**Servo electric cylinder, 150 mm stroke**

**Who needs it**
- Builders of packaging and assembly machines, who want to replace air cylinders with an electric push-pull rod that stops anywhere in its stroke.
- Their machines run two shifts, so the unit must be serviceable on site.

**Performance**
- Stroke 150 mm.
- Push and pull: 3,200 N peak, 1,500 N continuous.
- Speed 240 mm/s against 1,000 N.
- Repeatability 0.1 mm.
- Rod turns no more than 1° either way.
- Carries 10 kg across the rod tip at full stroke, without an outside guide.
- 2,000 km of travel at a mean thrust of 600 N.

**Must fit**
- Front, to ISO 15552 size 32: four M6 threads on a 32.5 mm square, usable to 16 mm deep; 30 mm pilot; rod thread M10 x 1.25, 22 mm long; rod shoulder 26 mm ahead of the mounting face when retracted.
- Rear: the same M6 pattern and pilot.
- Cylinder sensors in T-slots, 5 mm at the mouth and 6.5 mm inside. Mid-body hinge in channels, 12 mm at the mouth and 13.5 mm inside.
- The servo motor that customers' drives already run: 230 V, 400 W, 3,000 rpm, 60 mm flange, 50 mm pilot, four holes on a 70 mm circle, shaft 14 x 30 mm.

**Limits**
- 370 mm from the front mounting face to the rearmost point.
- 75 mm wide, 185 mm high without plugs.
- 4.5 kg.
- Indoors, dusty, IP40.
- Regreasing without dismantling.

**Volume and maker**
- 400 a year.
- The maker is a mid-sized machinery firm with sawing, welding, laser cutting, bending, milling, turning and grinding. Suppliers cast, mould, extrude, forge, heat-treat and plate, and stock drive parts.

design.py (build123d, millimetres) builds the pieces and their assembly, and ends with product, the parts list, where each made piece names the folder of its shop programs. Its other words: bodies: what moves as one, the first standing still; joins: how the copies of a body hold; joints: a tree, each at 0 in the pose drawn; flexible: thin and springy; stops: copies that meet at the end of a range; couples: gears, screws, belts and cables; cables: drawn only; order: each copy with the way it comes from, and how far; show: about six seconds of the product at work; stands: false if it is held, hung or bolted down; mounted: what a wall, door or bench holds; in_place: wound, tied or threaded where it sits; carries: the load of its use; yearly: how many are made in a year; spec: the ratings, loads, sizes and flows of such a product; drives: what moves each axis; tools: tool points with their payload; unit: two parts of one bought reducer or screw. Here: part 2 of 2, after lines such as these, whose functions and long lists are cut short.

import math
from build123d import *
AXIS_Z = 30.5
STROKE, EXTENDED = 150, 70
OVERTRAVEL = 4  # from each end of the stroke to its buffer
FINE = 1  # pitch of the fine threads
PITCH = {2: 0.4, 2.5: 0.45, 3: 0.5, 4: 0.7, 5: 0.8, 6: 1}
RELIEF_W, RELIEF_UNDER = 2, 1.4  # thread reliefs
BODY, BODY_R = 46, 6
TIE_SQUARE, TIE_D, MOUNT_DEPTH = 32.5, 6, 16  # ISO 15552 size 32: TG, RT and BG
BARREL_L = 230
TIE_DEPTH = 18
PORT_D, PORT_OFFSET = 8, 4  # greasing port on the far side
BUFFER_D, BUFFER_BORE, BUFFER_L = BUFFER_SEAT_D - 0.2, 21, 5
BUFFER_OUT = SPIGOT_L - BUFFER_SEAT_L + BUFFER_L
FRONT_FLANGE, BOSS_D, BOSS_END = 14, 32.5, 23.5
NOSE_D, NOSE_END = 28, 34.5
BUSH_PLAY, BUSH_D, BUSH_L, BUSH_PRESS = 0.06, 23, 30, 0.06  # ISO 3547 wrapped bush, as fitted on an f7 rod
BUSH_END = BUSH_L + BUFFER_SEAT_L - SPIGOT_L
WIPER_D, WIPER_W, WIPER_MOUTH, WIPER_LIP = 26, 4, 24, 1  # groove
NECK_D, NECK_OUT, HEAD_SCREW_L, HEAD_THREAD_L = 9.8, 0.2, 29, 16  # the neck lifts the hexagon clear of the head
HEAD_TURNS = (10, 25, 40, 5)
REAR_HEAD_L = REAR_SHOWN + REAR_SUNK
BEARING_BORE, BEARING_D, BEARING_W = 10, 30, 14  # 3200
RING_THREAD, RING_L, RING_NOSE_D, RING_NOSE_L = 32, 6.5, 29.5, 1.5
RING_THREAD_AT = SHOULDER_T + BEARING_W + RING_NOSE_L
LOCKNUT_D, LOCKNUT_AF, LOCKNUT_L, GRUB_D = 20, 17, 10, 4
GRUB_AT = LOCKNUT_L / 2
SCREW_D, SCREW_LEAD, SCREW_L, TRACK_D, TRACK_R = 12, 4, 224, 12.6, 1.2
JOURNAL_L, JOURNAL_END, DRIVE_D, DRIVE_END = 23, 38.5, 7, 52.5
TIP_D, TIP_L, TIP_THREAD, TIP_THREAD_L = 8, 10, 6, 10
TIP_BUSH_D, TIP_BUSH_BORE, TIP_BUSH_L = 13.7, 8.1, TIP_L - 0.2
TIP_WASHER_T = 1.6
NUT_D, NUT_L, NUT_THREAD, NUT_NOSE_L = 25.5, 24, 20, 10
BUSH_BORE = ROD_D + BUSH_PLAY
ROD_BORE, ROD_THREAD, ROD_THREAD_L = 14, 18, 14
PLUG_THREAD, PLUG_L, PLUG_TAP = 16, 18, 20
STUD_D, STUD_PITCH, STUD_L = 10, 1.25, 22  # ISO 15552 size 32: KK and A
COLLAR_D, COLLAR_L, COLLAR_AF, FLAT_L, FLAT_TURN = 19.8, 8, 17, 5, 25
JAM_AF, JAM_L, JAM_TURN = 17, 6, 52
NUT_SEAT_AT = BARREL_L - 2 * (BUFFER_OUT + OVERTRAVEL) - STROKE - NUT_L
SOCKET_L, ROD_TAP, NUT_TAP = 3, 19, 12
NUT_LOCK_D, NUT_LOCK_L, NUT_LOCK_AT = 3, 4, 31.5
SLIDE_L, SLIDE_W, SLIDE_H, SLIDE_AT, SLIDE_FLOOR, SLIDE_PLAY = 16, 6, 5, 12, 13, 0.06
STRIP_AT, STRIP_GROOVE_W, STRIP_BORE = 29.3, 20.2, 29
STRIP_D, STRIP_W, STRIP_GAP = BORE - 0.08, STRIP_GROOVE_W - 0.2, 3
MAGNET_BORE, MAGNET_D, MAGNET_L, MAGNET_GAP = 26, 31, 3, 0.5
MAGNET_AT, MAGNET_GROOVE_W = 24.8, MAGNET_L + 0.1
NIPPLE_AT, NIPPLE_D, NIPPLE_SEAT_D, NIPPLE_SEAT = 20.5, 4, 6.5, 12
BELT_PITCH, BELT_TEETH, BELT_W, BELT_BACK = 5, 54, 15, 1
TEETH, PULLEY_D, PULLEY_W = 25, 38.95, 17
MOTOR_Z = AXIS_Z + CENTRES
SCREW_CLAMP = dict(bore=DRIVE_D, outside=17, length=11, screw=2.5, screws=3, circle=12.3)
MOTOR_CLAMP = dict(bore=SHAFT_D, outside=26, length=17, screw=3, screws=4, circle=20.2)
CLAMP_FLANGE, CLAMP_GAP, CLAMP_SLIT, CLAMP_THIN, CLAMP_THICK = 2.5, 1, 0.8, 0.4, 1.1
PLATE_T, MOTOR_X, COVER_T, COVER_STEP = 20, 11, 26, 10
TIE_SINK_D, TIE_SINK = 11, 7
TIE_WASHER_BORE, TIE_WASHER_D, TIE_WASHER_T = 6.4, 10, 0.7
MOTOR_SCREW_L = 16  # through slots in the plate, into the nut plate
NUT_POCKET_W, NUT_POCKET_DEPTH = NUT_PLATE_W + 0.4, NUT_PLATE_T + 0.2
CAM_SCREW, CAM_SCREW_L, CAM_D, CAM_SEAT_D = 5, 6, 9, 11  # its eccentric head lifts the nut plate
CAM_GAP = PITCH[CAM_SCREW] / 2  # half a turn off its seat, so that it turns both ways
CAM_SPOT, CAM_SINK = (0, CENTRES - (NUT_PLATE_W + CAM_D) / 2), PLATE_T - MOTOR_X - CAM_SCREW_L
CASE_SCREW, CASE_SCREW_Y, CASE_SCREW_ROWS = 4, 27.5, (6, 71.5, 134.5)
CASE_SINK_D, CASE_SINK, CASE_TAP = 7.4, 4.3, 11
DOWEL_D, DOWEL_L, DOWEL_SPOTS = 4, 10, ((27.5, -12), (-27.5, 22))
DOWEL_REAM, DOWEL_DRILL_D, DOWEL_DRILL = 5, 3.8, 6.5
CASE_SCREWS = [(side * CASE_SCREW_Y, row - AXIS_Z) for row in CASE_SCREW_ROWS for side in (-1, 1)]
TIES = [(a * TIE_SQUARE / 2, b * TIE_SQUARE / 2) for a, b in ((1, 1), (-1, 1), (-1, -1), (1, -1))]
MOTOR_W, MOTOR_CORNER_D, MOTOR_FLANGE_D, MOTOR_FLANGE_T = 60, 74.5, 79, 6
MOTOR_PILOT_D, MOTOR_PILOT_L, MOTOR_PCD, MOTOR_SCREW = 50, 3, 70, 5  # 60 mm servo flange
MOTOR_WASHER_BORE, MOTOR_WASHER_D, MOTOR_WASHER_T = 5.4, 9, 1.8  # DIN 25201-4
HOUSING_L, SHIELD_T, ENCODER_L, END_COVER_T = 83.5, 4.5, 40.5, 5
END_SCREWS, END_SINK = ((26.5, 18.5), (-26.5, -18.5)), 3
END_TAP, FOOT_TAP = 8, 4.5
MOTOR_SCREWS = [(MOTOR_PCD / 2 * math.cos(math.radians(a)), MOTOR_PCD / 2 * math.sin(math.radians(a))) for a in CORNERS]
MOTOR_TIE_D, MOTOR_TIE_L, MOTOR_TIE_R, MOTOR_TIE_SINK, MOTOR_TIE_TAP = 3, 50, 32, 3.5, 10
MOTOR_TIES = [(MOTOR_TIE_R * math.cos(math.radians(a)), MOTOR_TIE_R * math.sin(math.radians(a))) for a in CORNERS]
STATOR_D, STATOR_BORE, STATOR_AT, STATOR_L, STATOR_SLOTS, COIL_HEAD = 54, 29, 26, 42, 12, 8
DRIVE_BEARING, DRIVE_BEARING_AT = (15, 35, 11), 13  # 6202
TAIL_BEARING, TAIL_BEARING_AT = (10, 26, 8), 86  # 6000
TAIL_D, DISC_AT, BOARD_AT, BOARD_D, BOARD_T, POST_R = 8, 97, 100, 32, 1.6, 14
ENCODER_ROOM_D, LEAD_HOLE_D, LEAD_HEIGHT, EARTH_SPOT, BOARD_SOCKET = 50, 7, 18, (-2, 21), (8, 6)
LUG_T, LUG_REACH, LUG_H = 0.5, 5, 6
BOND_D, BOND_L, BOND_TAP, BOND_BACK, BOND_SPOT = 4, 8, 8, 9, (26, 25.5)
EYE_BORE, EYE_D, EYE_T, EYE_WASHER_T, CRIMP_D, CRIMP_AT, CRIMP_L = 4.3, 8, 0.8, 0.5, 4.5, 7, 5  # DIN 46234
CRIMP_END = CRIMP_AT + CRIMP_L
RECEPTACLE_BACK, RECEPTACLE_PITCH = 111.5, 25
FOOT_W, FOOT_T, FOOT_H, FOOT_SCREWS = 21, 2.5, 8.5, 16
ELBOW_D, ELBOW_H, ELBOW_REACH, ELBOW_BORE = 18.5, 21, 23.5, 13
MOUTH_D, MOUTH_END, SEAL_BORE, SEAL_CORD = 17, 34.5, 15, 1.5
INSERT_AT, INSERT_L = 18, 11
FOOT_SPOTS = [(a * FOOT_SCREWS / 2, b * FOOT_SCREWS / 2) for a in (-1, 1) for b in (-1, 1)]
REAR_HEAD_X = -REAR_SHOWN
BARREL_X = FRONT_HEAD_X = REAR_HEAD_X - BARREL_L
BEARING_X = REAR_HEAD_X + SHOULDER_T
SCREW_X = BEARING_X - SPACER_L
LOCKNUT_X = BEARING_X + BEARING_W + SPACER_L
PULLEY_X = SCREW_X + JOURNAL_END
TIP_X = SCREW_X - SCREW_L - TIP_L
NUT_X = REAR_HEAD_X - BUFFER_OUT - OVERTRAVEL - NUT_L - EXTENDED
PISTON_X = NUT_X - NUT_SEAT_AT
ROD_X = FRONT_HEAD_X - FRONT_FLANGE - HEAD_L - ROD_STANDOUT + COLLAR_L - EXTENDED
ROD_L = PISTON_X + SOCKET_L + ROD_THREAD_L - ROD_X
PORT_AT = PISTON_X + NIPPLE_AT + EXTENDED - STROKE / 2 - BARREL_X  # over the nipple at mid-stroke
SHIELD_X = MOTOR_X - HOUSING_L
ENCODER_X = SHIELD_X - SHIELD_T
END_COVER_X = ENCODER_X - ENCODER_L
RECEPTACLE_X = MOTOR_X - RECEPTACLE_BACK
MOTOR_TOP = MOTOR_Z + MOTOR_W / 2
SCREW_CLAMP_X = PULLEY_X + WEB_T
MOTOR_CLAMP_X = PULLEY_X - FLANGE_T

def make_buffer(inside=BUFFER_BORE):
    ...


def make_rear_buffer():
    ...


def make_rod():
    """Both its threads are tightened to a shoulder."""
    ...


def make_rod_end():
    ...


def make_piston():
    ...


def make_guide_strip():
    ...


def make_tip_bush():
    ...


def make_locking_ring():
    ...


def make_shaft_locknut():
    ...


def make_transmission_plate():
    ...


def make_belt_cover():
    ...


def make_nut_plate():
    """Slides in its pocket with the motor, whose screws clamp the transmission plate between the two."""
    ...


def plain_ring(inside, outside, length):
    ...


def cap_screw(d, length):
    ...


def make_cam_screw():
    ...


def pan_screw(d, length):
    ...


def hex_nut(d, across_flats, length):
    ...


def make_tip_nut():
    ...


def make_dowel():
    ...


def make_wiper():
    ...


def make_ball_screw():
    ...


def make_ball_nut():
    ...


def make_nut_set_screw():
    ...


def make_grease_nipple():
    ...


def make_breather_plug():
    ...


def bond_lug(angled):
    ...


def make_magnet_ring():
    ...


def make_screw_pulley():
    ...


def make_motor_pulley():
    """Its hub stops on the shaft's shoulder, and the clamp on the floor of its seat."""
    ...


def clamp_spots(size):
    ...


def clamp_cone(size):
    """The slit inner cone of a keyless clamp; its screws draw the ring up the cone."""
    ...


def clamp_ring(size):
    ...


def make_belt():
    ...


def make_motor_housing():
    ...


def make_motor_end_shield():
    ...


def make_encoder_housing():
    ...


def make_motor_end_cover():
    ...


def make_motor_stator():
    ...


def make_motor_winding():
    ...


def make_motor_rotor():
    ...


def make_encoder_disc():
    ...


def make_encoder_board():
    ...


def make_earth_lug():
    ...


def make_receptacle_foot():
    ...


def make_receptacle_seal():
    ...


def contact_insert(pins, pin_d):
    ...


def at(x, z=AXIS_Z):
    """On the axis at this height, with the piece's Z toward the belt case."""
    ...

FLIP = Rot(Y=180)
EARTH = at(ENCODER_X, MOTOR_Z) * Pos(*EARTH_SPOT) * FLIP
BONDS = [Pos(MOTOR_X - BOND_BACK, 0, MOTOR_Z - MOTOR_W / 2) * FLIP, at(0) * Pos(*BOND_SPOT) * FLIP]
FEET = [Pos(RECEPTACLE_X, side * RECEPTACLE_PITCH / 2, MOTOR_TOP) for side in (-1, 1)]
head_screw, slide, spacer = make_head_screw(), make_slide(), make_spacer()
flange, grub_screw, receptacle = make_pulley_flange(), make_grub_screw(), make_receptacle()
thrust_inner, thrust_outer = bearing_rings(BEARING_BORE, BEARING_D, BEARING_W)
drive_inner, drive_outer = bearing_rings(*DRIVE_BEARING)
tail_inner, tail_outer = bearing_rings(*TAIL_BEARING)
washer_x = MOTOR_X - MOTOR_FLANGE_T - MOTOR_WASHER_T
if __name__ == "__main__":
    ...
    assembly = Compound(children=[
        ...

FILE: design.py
        *[at(FRONT_HEAD_X - FRONT_FLANGE) * Pos(*p) * FLIP * Rot(Z=a) * head_screw for p, a in zip(TIES, HEAD_TURNS)],  # Head screw
        at(FRONT_HEAD_X - BUSH_END) * plain_ring(BUSH_BORE, BUSH_D + BUSH_PRESS, BUSH_L),  # Rod bush-1
        at(FRONT_HEAD_X - NOSE_END + WIPER_LIP) * make_wiper(),  # Wiper-1
        at(FRONT_HEAD_X + BUFFER_OUT - BUFFER_L) * make_buffer(),  # Buffer-1
        at(REAR_HEAD_X - BUFFER_OUT + BUFFER_L) * FLIP * make_rear_buffer(),  # Rear buffer-1
        Pos(BARREL_X + PORT_AT, BODY / 2, AXIS_Z + PORT_OFFSET) * Rot(X=-90) * make_breather_plug(),  # Breather plug-1
        at(BEARING_X) * thrust_outer,  # Thrust bearing outer ring-1
        at(BEARING_X) * thrust_inner,  # Thrust bearing inner ring-1
        at(BEARING_X + BEARING_W) * make_locking_ring(),  # Locking ring-1
        at(SCREW_X) * make_ball_screw(),  # Ball screw-1
        at(SCREW_X) * spacer,  # Spacer-1
        at(LOCKNUT_X) * FLIP * spacer,  # Spacer-2
        at(LOCKNUT_X) * make_shaft_locknut(),  # Shaft locknut-1
        *[at(LOCKNUT_X + GRUB_AT) * Rot(X=a) * Pos(Z=LOCKNUT_D / 2) * grub_screw for a in (-90, 90)],  # Grub screw
        at(SCREW_X - SCREW_L - TIP_BUSH_L) * make_tip_bush(),  # Tip bush-1
        at(TIP_X) * FLIP * plain_ring(6.4, 12, TIP_WASHER_T),  # Tip washer-1
        at(TIP_X - TIP_WASHER_T) * FLIP * make_tip_nut(),  # Tip nut-1
        at(NUT_X) * make_ball_nut(),  # Ball nut-1
        at(PISTON_X) * make_piston(),  # Piston-1
        at(PISTON_X + NUT_LOCK_AT) * Rot(Y=90) * Pos(Z=NUT_THREAD / 2 + NUT_LOCK_L) * make_nut_set_screw(),  # Nut set screw-1
        at(PISTON_X + STRIP_AT + (STRIP_GROOVE_W - STRIP_W) / 2) * make_guide_strip(),  # Guide strip-1
        *[Pos(PISTON_X + SLIDE_AT, 0, AXIS_Z) * Rot(X=a) * Pos(Z=SLIDE_FLOOR) * slide for a in (0, 180)],  # Slide
        at(PISTON_X + MAGNET_AT + (MAGNET_GROOVE_W - MAGNET_L) / 2) * make_magnet_ring(),  # Magnet ring-1
        Pos(PISTON_X + NIPPLE_AT, NIPPLE_SEAT, AXIS_Z + PORT_OFFSET) * Rot(X=-90) * make_grease_nipple(),  # Grease nipple-1
        at(ROD_X) * make_rod(),  # Rod-1
        at(ROD_X) * Rot(Z=FLAT_TURN) * make_rod_end(),  # Rod end-1
        at(ROD_X - COLLAR_L - JAM_L) * Rot(Z=JAM_TURN) * hex_nut(STUD_D, JAM_AF, JAM_L),  # Jam nut-1
        at(0) * make_transmission_plate(),  # Transmission plate-1
        *[at(PLATE_T - TIE_SINK) * Pos(*p) * plain_ring(TIE_WASHER_BORE, TIE_WASHER_D, TIE_WASHER_T) for p in TIES],  # Rear washer
        *[at(PLATE_T - TIE_SINK + TIE_WASHER_T) * Pos(*p) * cap_screw(TIE_D, 40) for p in TIES],  # Rear screw
        at(PLATE_T - NUT_POCKET_DEPTH, MOTOR_Z) * make_nut_plate(),  # Nut plate-1
        at(PLATE_T - CAM_SINK + CAM_GAP) * Pos(*CAM_SPOT) * make_cam_screw(),  # Cam screw-1
        *[at(PLATE_T - DOWEL_REAM) * Pos(*p) * make_dowel() for p in DOWEL_SPOTS],  # Dowel
        at(PULLEY_X) * make_screw_pulley(),  # Screw pulley-1
        at(SCREW_CLAMP_X) * clamp_ring(SCREW_CLAMP),  # Small clamp ring-1
        at(SCREW_CLAMP_X) * clamp_cone(SCREW_CLAMP),  # Small clamp cone-1
        *[at(SCREW_CLAMP_X + SCREW_CLAMP["length"]) * p * cap_screw(2.5, 10) for p in clamp_spots(SCREW_CLAMP)],  # Small clamp screw
        at(PULLEY_X, MOTOR_Z) * Rot(Z=180) * make_motor_pulley(),  # Motor pulley-1
        *[place * flange for place in (at(PULLEY_X, MOTOR_Z) * FLIP, at(PULLEY_X + PULLEY_W, MOTOR_Z))],  # Pulley flange
        at(MOTOR_CLAMP_X, MOTOR_Z) * clamp_ring(MOTOR_CLAMP),  # Large clamp ring-1
        at(MOTOR_CLAMP_X, MOTOR_Z) * clamp_cone(MOTOR_CLAMP),  # Large clamp cone-1
        *[at(MOTOR_CLAMP_X + MOTOR_CLAMP["length"], MOTOR_Z) * p * cap_screw(3, 16) for p in clamp_spots(MOTOR_CLAMP)],  # Large clamp screw
        at(PULLEY_X + (PULLEY_W - BELT_W) / 2) * make_belt(),  # Belt-1
        at(PLATE_T) * make_belt_cover(),  # Belt cover-1
        *[at(PLATE_T + COVER_T + COVER_STEP - CASE_SINK) * Pos(*p) * cap_screw(CASE_SCREW, 40) for p in CASE_SCREWS[:2]],  # Long cover screw
        *[at(PLATE_T + COVER_T - CASE_SINK) * Pos(*p) * cap_screw(CASE_SCREW, 30) for p in CASE_SCREWS[2:]],  # Cover screw
        *[at(washer_x, MOTOR_Z) * Pos(*p) * plain_ring(MOTOR_WASHER_BORE, MOTOR_WASHER_D, MOTOR_WASHER_T) for p in MOTOR_SCREWS],  # Motor washer
        *[at(washer_x, MOTOR_Z) * Pos(*p) * FLIP * cap_screw(MOTOR_SCREW, MOTOR_SCREW_L) for p in MOTOR_SCREWS],  # Motor screw
        *[bond * plain_ring(EYE_BORE, EYE_D, EYE_WASHER_T) for bond in BONDS],  # Bond washer
        BONDS[0] * Pos(Z=EYE_WASHER_T) * bond_lug(False),  # Straight bond lug-1
        BONDS[1] * Pos(Z=EYE_WASHER_T) * bond_lug(True),  # Angled bond lug-1
        *[bond * Pos(Z=EYE_WASHER_T + EYE_T) * cap_screw(BOND_D, BOND_L) for bond in BONDS],  # Bond screw
        at(MOTOR_X, MOTOR_Z) * make_motor_housing(),  # Motor housing-1
        at(SHIELD_X, MOTOR_Z) * make_motor_end_shield(),  # Motor end shield-1
        at(ENCODER_X, MOTOR_Z) * make_encoder_housing(),  # Encoder housing-1
        *[at(END_COVER_X + MOTOR_TIE_SINK, MOTOR_Z) * Pos(*p) * FLIP * cap_screw(MOTOR_TIE_D, MOTOR_TIE_L) for p in MOTOR_TIES],  # Motor tie screw
        at(END_COVER_X, MOTOR_Z) * make_motor_end_cover(),  # Motor end cover-1
        *[at(END_COVER_X - END_COVER_T + END_SINK, MOTOR_Z) * Pos(*p) * FLIP * cap_screw(2.5, 8) for p in END_SCREWS],  # End cover screw
        at(MOTOR_X - STATOR_AT, MOTOR_Z) * make_motor_stator(),  # Motor stator-1
        at(MOTOR_X - STATOR_AT, MOTOR_Z) * make_motor_winding(),  # Motor winding-1
        at(MOTOR_X, MOTOR_Z) * make_motor_rotor(),  # Motor rotor-1
        at(MOTOR_X - DRIVE_BEARING_AT, MOTOR_Z) * drive_outer,  # Drive bearing outer ring-1
        at(MOTOR_X - DRIVE_BEARING_AT, MOTOR_Z) * drive_inner,  # Drive bearing inner ring-1
        at(MOTOR_X - TAIL_BEARING_AT, MOTOR_Z) * tail_outer,  # Tail bearing outer ring-1
        at(MOTOR_X - TAIL_BEARING_AT, MOTOR_Z) * tail_inner,  # Tail bearing inner ring-1
        at(MOTOR_X - DISC_AT, MOTOR_Z) * make_encoder_disc(),  # Encoder disc-1
        at(MOTOR_X - BOARD_AT, MOTOR_Z) * make_encoder_board(),  # Encoder board-1
        EARTH * plain_ring(3.2, 6, LUG_T),  # Earth lock washer-1
        EARTH * Pos(Z=LUG_T) * make_earth_lug(),  # Earth lug-1
        EARTH * Pos(Z=2 * LUG_T) * pan_screw(3, 6),  # Earth screw-1
        *[foot * make_receptacle_foot() for foot in FEET],  # Receptacle foot
        *[foot * receptacle for foot in FEET],  # Receptacle
        FEET[0] * at(INSERT_AT, ELBOW_H) * contact_insert(4, 1.5),  # Power insert-1
        FEET[1] * at(INSERT_AT, ELBOW_H) * contact_insert(8, 0.8),  # Signal insert-1
        *[foot * at(ELBOW_REACH + SEAL_CORD / 2 + 0.2, ELBOW_H) * make_receptacle_seal() for foot in FEET],  # Receptacle seal
        *[foot * Pos(*p, FOOT_T) * pan_screw(2, 6) for foot in FEET for p in FOOT_SPOTS],  # Receptacle screw
    ])


def copies(name, count):
    return [f"{name}-{i + 1}" for i in range(count)]


def thread(male, d, pitch, z0, z1, x=0, y=0):
    return {"male": male, "d": d, "pitch": pitch, "from": [x, y, z0], "to": [x, y, z1]}


def clamp_threads(size):
    length = size["length"] - CLAMP_FLANGE - CLAMP_GAP
    return [thread(False, size["screw"], PITCH[size["screw"]], length, 0, p.position.X, p.position.Y) for p in clamp_spots(size)]


def put(names, way, travel):
    return {"put": names, "from": way, "travel": travel}


def lead(d, finish, end, y=None, bend=8):
    """From a receptacle's insert, down its elbow and along the motor to its end."""
    top, x, y = MOTOR_TOP + ELBOW_H, RECEPTACLE_X - 3, y or end[1]
    return {"d": d, "finish": finish, "through": [
        ["frame", [RECEPTACLE_X + INSERT_AT, y, top], FRONT], ["frame", [x + bend, y, top], FRONT],
        ["frame", [x, y, top - bend], BELOW], ["frame", [x, y, end[2] + bend], BELOW],
        ["frame", [x + bend, y, end[2]], REAR], ["frame", end, REAR]]}


def bond_lead():
    """A half loop from the motor's lug to the plate's."""
    start = (BONDS[0] * Pos(CRIMP_END, 0, EYE_WASHER_T + (CRIMP_D + EYE_T) / 2)).position
    end = (BONDS[1] * Pos(CRIMP_AT, 0, EYE_WASHER_T + 2 * CRIMP_L)).position
    crown = (start + end + Vector(FRONT) * (end - start).length) / 2
    return {"d": 3.6, "finish": "green plastic", "through": [
        ["frame", list(start), FRONT], ["frame", list(crown), list((end - start).normalized())], ["frame", list(end), REAR]]}


FRONT, REAR, FAR, ABOVE, BELOW = [-1, 0, 0], [1, 0, 0], [0, 1, 0], [0, 0, 1], [0, 0, -1]
MOTOR = "AC servo motor, 60 mm flange, 230 V 400 W, 1.27 Nm, 3000 rpm, with multi-turn absolute encoder"
RECEPTACLE = "angled rotatable circular connector, size 17, 630 V 9 A, keyed"
BALL_SCREW = "rolled ball screw 12 x 4, grade 7, 58 to 61 HRC, with machined ends and preloaded nut M20x1, Ca 5.2 kN"
THRUST_BEARING = "double-row angular contact ball bearing 3200-2RS, 10 x 30 x 14"
SMALL_CLAMP, LARGE_CLAMP = "keyless cone clamp 7 x 17, 8 Nm", "keyless cone clamp 14 x 26, 39 Nm"
FLANGED_PULLEY = "timing pulley T5, 25 hobbed teeth, aluminium, with hub and two steel flanges, finish-bored 14 and 26"
EXTRUSION, ALLOY, STEEL, ACETAL = "aluminium 6063-T6", "aluminium 6061-T6", "free-cutting steel 11SMnPb30", "acetal (POM)"
DARK, GREY, BLACK = "#39434e anodised aluminium", "#c4c4c8 anodised aluminium", "#2b2a2d paint"
TIP = [ROD_X - COLLAR_L - STUD_L, 0, AXIS_Z]
RATED_THRUST, PEAK_THRUST = 1750, 3200
REAR_STOP, FRONT_STOP = -EXTENDED - OVERTRAVEL, STROKE - EXTENDED + OVERTRAVEL

product = {
    "name": "Servo electric cylinder, ISO 15552 size 32, stroke 150, parallel motor",
    "yearly": 400,
    "pieces": {
        "Barrel": {"folder": "barrel", "material": EXTRUSION, "finish": "#dfe1e4 anodised aluminium",
                   "threads": [thread(False, TIE_D, PITCH[TIE_D], *ends, *p) for ends in ((0, TIE_DEPTH), (BARREL_L, BARREL_L - TIE_DEPTH)) for p in TIES]},
        "Front head": {"folder": "front_head", "material": ALLOY, "finish": DARK},
        "Rear head": {"folder": "rear_head", "material": ALLOY, "finish": DARK,
                      "threads": [thread(False, RING_THREAD, FINE, REAR_HEAD_L, RING_THREAD_AT)]},
        "Head screw": {"folder": "head_screw", "material": STEEL, "finish": "zinc steel",
                       "threads": [thread(True, TIE_D, PITCH[TIE_D], HEAD_THREAD_L - HEAD_SCREW_L, -HEAD_SCREW_L)]},
        "Buffer": {"folder": "buffer", "material": "TPU", "finish": "#b5482a plastic"},
        "Rear buffer": {"folder": "rear_buffer", "material": "TPU", "finish": "#b5482a plastic"},
        "Rod": {"folder": "rod", "material": "steel C45", "finish": "chrome",
                "threads": [thread(False, PLUG_THREAD, FINE, 0, PLUG_TAP), thread(True, ROD_THREAD, FINE, ROD_L - ROD_THREAD_L + RELIEF_W, ROD_L)]},
        "Rod end": {"folder": "rod_end", "material": STEEL, "finish": "zinc steel",
                    "threads": [thread(True, PLUG_THREAD, FINE, RELIEF_W, PLUG_L), thread(True, STUD_D, STUD_PITCH, -COLLAR_L - RELIEF_W, -COLLAR_L - STUD_L)]},
        "Piston": {"folder": "piston", "material": ALLOY, "finish": "aluminium",
                   "threads": [thread(False, ROD_THREAD, FINE, SOCKET_L, ROD_TAP), thread(False, NUT_THREAD, FINE, NUT_SEAT_AT, NUT_SEAT_AT - NUT_TAP)]},
        "Slide": {"folder": "slide", "material": ACETAL, "finish": "white plastic"},
        # The bearing grade of acetal, filled with PTFE
        "Guide strip": {"folder": "guide_strip", "material": ACETAL, "finish": "white plastic", "flexible": True},
        "Tip bush": {"folder": "tip_bush", "material": ACETAL, "finish": "white plastic"},
        "Locking ring": {"folder": "locking_ring", "material": ALLOY, "finish": GREY,
                         "threads": [thread(True, RING_THREAD, FINE, RING_NOSE_L, RING_L)]},
        "Spacer": {"folder": "spacer", "material": "steel C45", "finish": "blackened steel"},
        "Shaft locknut": {"folder": "shaft_locknut", "material": STEEL, "finish": "blackened steel"},
        "Transmission plate": {"folder": "transmission_plate", "material": ALLOY, "finish": GREY},
        "Belt cover": {"folder": "belt_cover", "material": ALLOY, "finish": GREY},
        "Nut plate": {"folder": "nut_plate", "material": "structural steel S355", "finish": "zinc steel"},
        "Screw pulley": {"bought": "timing pulley T5, 25 hobbed teeth, aluminium, plain, finish-bored 7 and 17", "material": "aluminium",
                         "finish": "aluminium", "grams": 42},
        "Motor pulley": {"bought": FLANGED_PULLEY, "material": "aluminium", "finish": "aluminium", "grams": 38},
        "Pulley flange": {"bought": FLANGED_PULLEY, "material": "steel", "finish": "zinc steel", "grams": 5.5},
        "Ball screw": {"bought": BALL_SCREW, "material": "steel", "finish": "steel", "grams": 205,
                       "threads": [thread(True, BEARING_BORE, FINE, JOURNAL_L, JOURNAL_END),
                                   thread(True, TIP_THREAD, PITCH[TIP_THREAD], -SCREW_L - TIP_L, -SCREW_L - TIP_L - TIP_THREAD_L)]},
        "Ball nut": {"bought": BALL_SCREW, "material": "steel", "finish": "steel", "grams": 88,
                     "threads": [thread(True, NUT_THREAD, FINE, 0, -NUT_NOSE_L)]},
        "Thrust bearing outer ring": {"bought": THRUST_BEARING, "material": "steel", "finish": "steel", "grams": 37},
        "Thrust bearing inner ring": {"bought": THRUST_BEARING, "material": "steel", "finish": "steel", "grams": 14},
        "Rod bush": {"bought": "plain bush 20 x 23 x 30, steel-backed bronze and PTFE, ISO 3547", "material": "bronze", "finish": "bronze", "grams": 23},
        "Wiper": {"bought": "polyurethane rod wiper 20 x 26", "material": "TPU", "finish": "black rubber", "grams": 1},
        "Magnet ring": {"bought": "nitrile-bonded ferrite piston magnet 26 x 31 x 3, split", "material": "rubber NBR", "finish": "#3a332f plastic", "grams": 2.5},
        "Grease nipple": {"bought": "slotted cup grease nipple M4", "material": "steel", "finish": "zinc steel", "grams": 0.5,
                          "threads": [thread(True, NIPPLE_D, PITCH[NIPPLE_D], 0, -4)]},
        "Breather plug": {"bought": "filter breather plug M8x1, polyamide", "material": "PA6", "finish": "black plastic", "grams": 0.5,
                          "threads": [thread(True, PORT_D, FINE, 0, -6)]},
        "Grub screw": {"bought": "grub screw M4x5 with brass pad", "material": "steel", "finish": "blackened steel", "grams": 0.4,
                       "threads": [thread(True, GRUB_D, PITCH[GRUB_D], 0, -4)]},
        "Jam nut": {"bought": "piston rod nut M10x1.25, 17 across flats", "material": "steel", "finish": "zinc steel", "grams": 8,
                    "threads": [thread(False, STUD_D, STUD_PITCH, 0, JAM_L)]},
        "Nut set screw": {"bought": "ISO4026 M3x4"},
        "Tip washer": {"bought": "ISO7089 M6"},
        "Tip nut": {"bought": "ISO7040 M6"},
        "Rear screw": {"bought": "ISO4762 M6x40", "finish": "zinc steel"},
        "Rear washer": {"bought": "serrated safety washer for M6, 6.4 x 10 x 0.7", "material": "steel", "finish": "zinc steel", "grams": 0.3},
        "Cam screw": {"bought": "eccentric socket cam screw M5x6, head 9, throw 1.5", "material": "steel", "finish": "blackened steel", "grams": 3,
                      "threads": [thread(True, CAM_SCREW, PITCH[CAM_SCREW], 0, -CAM_SCREW_L)]},
        "Dowel": {"bought": "ISO2338 4x10"},
        "Long cover screw": {"bought": "ISO4762 M4x40"},
        "Cover screw": {"bought": "ISO4762 M4x30"},
        "Motor screw": {"bought": "ISO4762 M5x16", "finish": "zinc steel"},
        "Motor washer": {"bought": "serrated lock washer DIN 25201 for M5", "material": "steel", "finish": "zinc steel", "grams": 0.5},
        "Bond screw": {"bought": "ISO4762 M4x8", "finish": "zinc steel"},
        "Bond washer": {"bought": "serrated lock washer DIN 6798 for M4", "material": "steel", "finish": "zinc steel", "grams": 0.2},
        "Straight bond lug": {"bought": "crimp ring lug for M4, 2.5 mm2", "material": "copper", "finish": "tin", "grams": 0.8},
        "Angled bond lug": {"bought": "crimp ring lug for M4, 2.5 mm2, angled", "material": "copper", "finish": "tin", "grams": 1},
        "Small clamp ring": {"bought": SMALL_CLAMP, "material": "steel", "finish": "steel", "grams": 8, "threads": clamp_threads(SCREW_CLAMP)},
        "Small clamp cone": {"bought": SMALL_CLAMP, "material": "steel", "finish": "steel", "grams": 4},
        "Small clamp screw": {"bought": "ISO4762 M2.5x10"},
        "Large clamp ring": {"bought": LARGE_CLAMP, "material": "steel", "finish": "steel", "grams": 25, "threads": clamp_threads(MOTOR_CLAMP)},
        "Large clamp cone": {"bought": LARGE_CLAMP, "material": "steel", "finish": "steel", "grams": 10},
        "Large clamp screw": {"bought": "ISO4762 M3x16"},
        "Belt": {"bought": "toothed belt T5-270, 15 wide, corded polyurethane", "material": "TPU", "finish": "black rubber", "grams": 10},
        "Motor housing": {"bought": MOTOR, "material": "aluminium", "finish": BLACK, "grams": 290,
                          "threads": [thread(False, MOTOR_TIE_D, PITCH[MOTOR_TIE_D], -HOUSING_L, MOTOR_TIE_TAP - HOUSING_L, *p) for p in MOTOR_TIES] + [
                              {"male": False, "d": BOND_D, "pitch": PITCH[BOND_D], "from": [0, -MOTOR_W / 2, -BOND_BACK],
                               "to": [0, BOND_TAP - MOTOR_W / 2, -BOND_BACK]}]},
        "Motor end shield": {"bought": MOTOR, "material": "aluminium", "finish": BLACK, "grams": 48,
                             "threads": [thread(False, 3, PITCH[3], -SHIELD_T, 2, *EARTH_SPOT)]},
        "Encoder housing": {"bought": MOTOR, "material": "aluminium", "finish": BLACK, "grams": 150,
                            "threads": [thread(False, 2.5, PITCH[2.5], -ENCODER_L, END_TAP - ENCODER_L, *p) for p in END_SCREWS] + [
                                {"male": False, "d": 2, "pitch": PITCH[2], "from": [foot.position.Y + y, MOTOR_W / 2, RECEPTACLE_X - ENCODER_X + x],
                                 "to": [foot.position.Y + y, MOTOR_W / 2 - FOOT_TAP, RECEPTACLE_X - ENCODER_X + x]} for foot in FEET for x, y in FOOT_SPOTS]},
        "Motor end cover": {"bought": MOTOR, "material": "aluminium", "finish": BLACK, "grams": 45},
        "Motor stator": {"bought": MOTOR, "material": "electrical steel M270-35A", "finish": "steel", "grams": 330},
        "Motor winding": {"bought": MOTOR, "material": "copper", "finish": "copper", "grams": 140},
        "Motor rotor": {"bought": MOTOR, "material": "steel", "finish": "steel", "grams": 260},
        "Encoder disc": {"bought": MOTOR, "material": "aluminium", "finish": "aluminium", "grams": 2},
        "Encoder board": {"bought": MOTOR, "material": "FR4", "finish": "green plastic", "grams": 4},
        "Receptacle": {"bought": RECEPTACLE, "material": "zinc", "finish": "nickel", "grams": 28},
        "Receptacle foot": {"bought": RECEPTACLE, "material": "zinc", "finish": "nickel", "grams": 10},
        "Power insert": {"bought": RECEPTACLE, "material": "PBT-GF30 V0", "finish": "black plastic", "grams": 3},
        "Signal insert": {"bought": RECEPTACLE, "material": "PBT-GF30 V0", "finish": "black plastic", "grams": 3},
        "Drive bearing outer ring": {"bought": "BEARING 6202"},
        "Drive bearing inner ring": {"bought": "BEARING 6202"},
        "Tail bearing outer ring": {"bought": "BEARING 6000"},
        "Tail bearing inner ring": {"bought": "BEARING 6000"},
        "Motor tie screw": {"bought": "ISO4762 M3x50"},
        "End cover screw": {"bought": "ISO4762 M2.5x8", "finish": "blackened steel"},
        "Earth screw": {"bought": "ISO7045 M3x6"},
        "Earth lug": {"bought": "crimp ring lug for M3, angled", "material": "copper", "finish": "tin", "grams": 0.4},
        "Earth lock washer": {"bought": "serrated lock washer DIN 6798 for M3", "material": "steel", "finish": "zinc steel", "grams": 0.1},
        "Receptacle seal": {"bought": "ORING 15x1.5"},
        "Receptacle screw": {"bought": "ISO7045 M2x6", "finish": "zinc steel"},
    },
    "bodies": {
        "frame": ["Barrel-1"],
        "rod": ["Rod-1", "Rod end-1", "Jam nut-1", "Piston-1", "Ball nut-1", "Nut set screw-1", "Guide strip-1", *copies("Slide", 2),
                "Magnet ring-1", "Grease nipple-1"],
        # The tip bush is free to turn on its journal
        "screw": ["Ball screw-1", "Thrust bearing inner ring-1", *copies("Spacer", 2), "Shaft locknut-1", *copies("Grub screw", 2), "Tip bush-1",
                  "Tip washer-1", "Tip nut-1", "Screw pulley-1", "Small clamp ring-1", "Small clamp cone-1", *copies("Small clamp screw", 3)],
        "rotor": ["Motor rotor-1", "Drive bearing inner ring-1", "Tail bearing inner ring-1", "Encoder disc-1", "Motor pulley-1",
                  *copies("Pulley flange", 2), "Large clamp ring-1", "Large clamp cone-1", *copies("Large clamp screw", 4)],
    },
    "joins": [
        ["Rod bush-1", "Front head-1", "press"], ["Buffer-1", "Front head-1", "snap"], ["Rear buffer-1", "Rear head-1", "snap"],
        *[[dowel, "Transmission plate-1", "press"] for dowel in copies("Dowel", 2)],
        # Anaerobic locking compound in the fine threads; the M4 to M6 screws without a lock washer have it too.
        ["Rod-1", "Piston-1", "glue"], ["Rod end-1", "Rod-1", "glue"], ["Locking ring-1", "Rear head-1", "glue"],
        ["Small clamp cone-1", "Ball screw-1", "clamp"], ["Small clamp ring-1", "Screw pulley-1", "clamp"],
        ["Large clamp cone-1", "Motor rotor-1", "clamp"], ["Large clamp ring-1", "Motor pulley-1", "clamp"],
        ["Drive bearing inner ring-1", "Motor rotor-1", "press"], ["Tail bearing inner ring-1", "Motor rotor-1", "press"],
    ],
    # The controller keeps to the stroke; it stops the rod from full speed in 1.3 mm, within the overtravel.
    "joints": [
        {"name": "stroke", "type": "slide", "on": "frame", "moves": "rod", "at": [FRONT_HEAD_X, 0, AXIS_Z], "axis": FRONT, "range": [REAR_STOP, FRONT_STOP]},
        {"name": "screw", "type": "hinge", "on": "frame", "moves": "screw", "at": [BEARING_X + BEARING_W / 2, 0, AXIS_Z], "axis": REAR},
        {"name": "motor", "type": "hinge", "on": "frame", "moves": "rotor", "at": [MOTOR_X - DRIVE_BEARING_AT, 0, MOTOR_Z], "axis": REAR},
    ],
    "stops": [{"joint": "stroke", "at": REAR_STOP, "between": ["Ball nut-1", "Rear buffer-1"]},
              {"joint": "stroke", "at": FRONT_STOP, "between": ["Piston-1", "Buffer-1"]}],
    "couples": [{"follows": "screw", "drive": "stroke", "ratio": 360 / SCREW_LEAD, "between": ["Ball screw-1", "Ball nut-1"], "unit": True},
                {"follows": "motor", "drive": "screw", "between": ["Motor pulley-1", "Screw pulley-1"], "belt": "Belt-1"}],

    # 1.27 Nm on a lead of 4 at 88% gives the rated thrust; the drive caps the motor's 3.8 Nm at 2.3 for the peak.
    # Rated thrust lasts to 200 mm/s; 4000 rpm gives 267 mm/s with 1300 N. Without power the screw can be driven back.
    # The ball nut's life goes by the cycle's mean thrust: 2600 km at 600 N, 105 km at the rated thrust throughout.
    "drives": [{"joint": "stroke", "by": ["Motor stator-1", "Motor rotor-1"], "rated": RATED_THRUST, "peak": PEAK_THRUST, "speed": 267, "brake": False}],
    "tools": [{"on": "Rod end-1", "at": TIP, "payload_kg": 10}],  # across the tip, with no outer guide; an estimate
    # Both rails come from the servo drive in its cabinet, and end here at the two receptacles. The drive has a 6 A fuse on the mains,
    # and trips on overcurrent, overload and earth fault.
    #   Motor rail: three phases, 230 V, 2.6 A rated, 7.8 A peak; near receptacle (9 A), three 0.75 mm2 leads to the winding.
    #   Protective earth: near receptacle, one 0.75 mm2 lead to its own screw in the end shield. A 2.5 mm2 lead bonds the
    #   motor's case to the plate, on screws that hold nothing else. Serrated washers bite through the plate's anodising under
    #   the rear screws, which go dry into the barrel's masked threads and carry the earth on to it.
    #   Encoder rail: 5 V, 0.15 A, with the data pair to the drive's feedback input; far receptacle, one lead to the board's socket.
    #   The encoder counts all turns of the stroke and is zeroed once, so the axis is never homed on a buffer.
    #   No brake, fan or slot sensor is fitted. The machine's stop button opens both safe-torque-off channels of the drive.
    "cables": [
        *[lead(1.6, f"{colour} plastic", [MOTOR_X - STATOR_AT - STATOR_L - COIL_HEAD, y - RECEPTACLE_PITCH / 2, MOTOR_Z + LEAD_HEIGHT])
          for colour, y in (("red", -1.8), ("white", 0), ("black", 1.8))],
        lead(1.6, "green plastic", [ENCODER_X - LUG_T - LUG_H, EARTH_SPOT[0] - LUG_REACH, MOTOR_Z + EARTH_SPOT[1]], 3.6 - RECEPTACLE_PITCH / 2),
        lead(2, "grey plastic", [MOTOR_X - BOARD_AT - BOARD_T - 4, BOARD_SOCKET[0] + 2, MOTOR_Z + BOARD_SOCKET[1]]),
        bond_lead(),
    ],
    "order": [
        {"put": ["Rear head-1"]},
        put(["Thrust bearing outer ring-1", "Thrust bearing inner ring-1"], REAR, 30),
        put(["Locking ring-1"], REAR, 15),
        put(["Rear buffer-1"], FRONT, 10),
        {"group": "piston", "steps": [{"put": ["Piston-1"]}, put(["Grease nipple-1"], FAR, 15), {"put": ["Magnet ring-1"], "in_place": "opened"}]},
        {"group": "spindle", "steps": [
            {"put": ["Ball screw-1", "Ball nut-1"]},
            put(["@piston"], FRONT, 170), put(["Nut set screw-1"], FAR, 15),
            # A socket on the screw's hexagon holds it against the tip nut, and later against the locknut's 10 Nm.
            put(["Tip bush-1"], FRONT, 25), put(["Tip washer-1"], FRONT, 15), put(["Tip nut-1"], FRONT, 15),
            # The rod end's flats tighten both threads of the rod at once, to 30 Nm, with the piston held by its empty slide pockets.
            put(["Rod-1"], FRONT, 135), put(["Rod end-1"], FRONT, 20),
            {"put": ["Guide strip-1"], "in_place": "opened"},  # sprung open at its slit
            put(["Slide-1"], ABOVE, 10), put(["Slide-2"], BELOW, 10),
            put(["Spacer-1"], REAR, 65)]},
        put(["@spindle"], FRONT, 70),
        put(["Spacer-2"], REAR, 45), put(["Shaft locknut-1"], REAR, 40),
        put(["Grub screw-1"], ABOVE, 20), put(["Grub screw-2"], BELOW, 20),
        put(["Barrel-1"], FRONT, 380),  # with its bore greased
        {"group": "front", "steps": [{"put": ["Front head-1"]}, put(["Rod bush-1"], REAR, 40), put(["Buffer-1"], REAR, 10), put(["Wiper-1"], FRONT, 10)]},
        put(["@front"], FRONT, 160),
        put(copies("Head screw", 4), FRONT, 40),  # by their sockets, to 7 Nm
        put(["Jam nut-1"], FRONT, 30),
        put(["Breather plug-1"], FAR, 15),
        # The motor arrives complete; its own maker builds it in this order.
        {"group": "motor", "steps": [
            {"put": ["Motor housing-1"]},
            put(["Drive bearing outer ring-1", "Drive bearing inner ring-1"], FRONT, 90),
            put(["Motor stator-1", "Motor winding-1"], FRONT, 80),
            put(["Motor rotor-1"], FRONT, 120),
            put(["Tail bearing outer ring-1", "Tail bearing inner ring-1"], FRONT, 25),
            put(["Motor end shield-1"], FRONT, 25),
            put(["Earth lock washer-1"], FRONT, 20), put(["Earth lug-1"], FRONT, 20), put(["Earth screw-1"], FRONT, 20),
            put(["Encoder disc-1"], FRONT, 15), put(["Encoder board-1"], FRONT, 10),
            put(["Encoder housing-1"], FRONT, 25), put(copies("Motor tie screw", 4), FRONT, 60),
            put(copies("Receptacle foot", 2), ABOVE, 10), put(copies("Receptacle screw", 8), ABOVE, 20), put(copies("Receptacle", 2), ABOVE, 10),
            put(["Power insert-1", "Signal insert-1"], REAR, 20), put(copies("Receptacle seal", 2), REAR, 15),
            put(["Motor end cover-1"], FRONT, 10), put(copies("End cover screw", 2), FRONT, 15)]},
        {"group": "motor with bond", "steps": [{"put": ["@motor"]}, put(["Bond washer-1"], BELOW, 10), put(["Straight bond lug-1"], BELOW, 10),
                                               put(["Bond screw-1"], BELOW, 15)]},
        {"group": "plate", "steps": [
            {"put": ["Transmission plate-1"]}, put(copies("Dowel", 2), REAR, 15),
            put(["Bond washer-2"], FRONT, 15), put(["Angled bond lug-1"], FRONT, 15), put(["Bond screw-2"], FRONT, 15),
            put(["Cam screw-1"], REAR, 15), put(["Nut plate-1"], REAR, 15),
            put(["@motor with bond"], FRONT, 45),
            # The motor screws go in through the housing's reliefs, and stay slack until the belt is tensioned.
            *[step for i, (y, z) in enumerate(MOTOR_SCREWS, 1) for step in (
                {"group": f"motor screw {i}", "steps": [{"put": [f"Motor screw-{i}"]}, put([f"Motor washer-{i}"], REAR, 20)]},
                {"put": [f"@motor screw {i}"], "path": [[-MOTOR_SCREW_L, 0, 0], [0, y, z / 4]]})]]},
        put(["@plate"], REAR, 50),
        put(copies("Rear washer", 4), REAR, 15), put(copies("Rear screw", 4), REAR, 70),
        {"group": "pulley", "steps": [{"put": ["Motor pulley-1", *copies("Pulley flange", 2)]},
                                      put(["Large clamp ring-1", "Large clamp cone-1"], REAR, 25)]},
        put(["@pulley"], REAR, 30), put(copies("Large clamp screw", 4), REAR, 25),
        {"put": ["Belt-1"], "in_place": "wound"},  # endless; it is looped over the flange, and the screw pulley slides into it
        put(["Screw pulley-1"], REAR, 30),
        put(["Small clamp ring-1", "Small clamp cone-1"], REAR, 25), put(copies("Small clamp screw", 3), REAR, 20),
        # A straight key turns the cam screw until each span pulls 70 N. The cam locks itself and holds the motor there
        # while a stub-arm key tightens the motor screws to 5 Nm.
        put(["Belt cover-1"], REAR, 30),
        put(copies("Long cover screw", 2) + copies("Cover screw", 4), REAR, 50),
    ],
    "show": [{"move": {"stroke": -EXTENDED}, "seconds": 1.2}, {"move": {"stroke": STROKE - EXTENDED - 15}, "seconds": 1.6},
             {"move": {"stroke": STROKE - EXTENDED}, "seconds": 1}, {"move": {"stroke": 15 - EXTENDED}, "seconds": 1.4},
             {"move": {"stroke": 0}, "seconds": 1}],
    "carries": [{"on": ["Rod end-1"], "newtons": PEAK_THRUST, "way": REAR}],
    "stands": False,
    "mounted": copies("Head screw", 4),
    "spec": {
        "grams": 3600,
        "volts": 230, "watts": 400, "ip": 40,
        "mates": [["Rod end-1", "M10x1.25"], ["Belt cover-1", "holes 32.5"], ["Head screw-1", "M6"], ["Transmission plate-1", "PCD 70"]],
        "loads": [{"on": "Rod end-1", "newtons": PEAK_THRUST, "way": way, "at": TIP} for way in (REAR, FRONT)],
    },
}
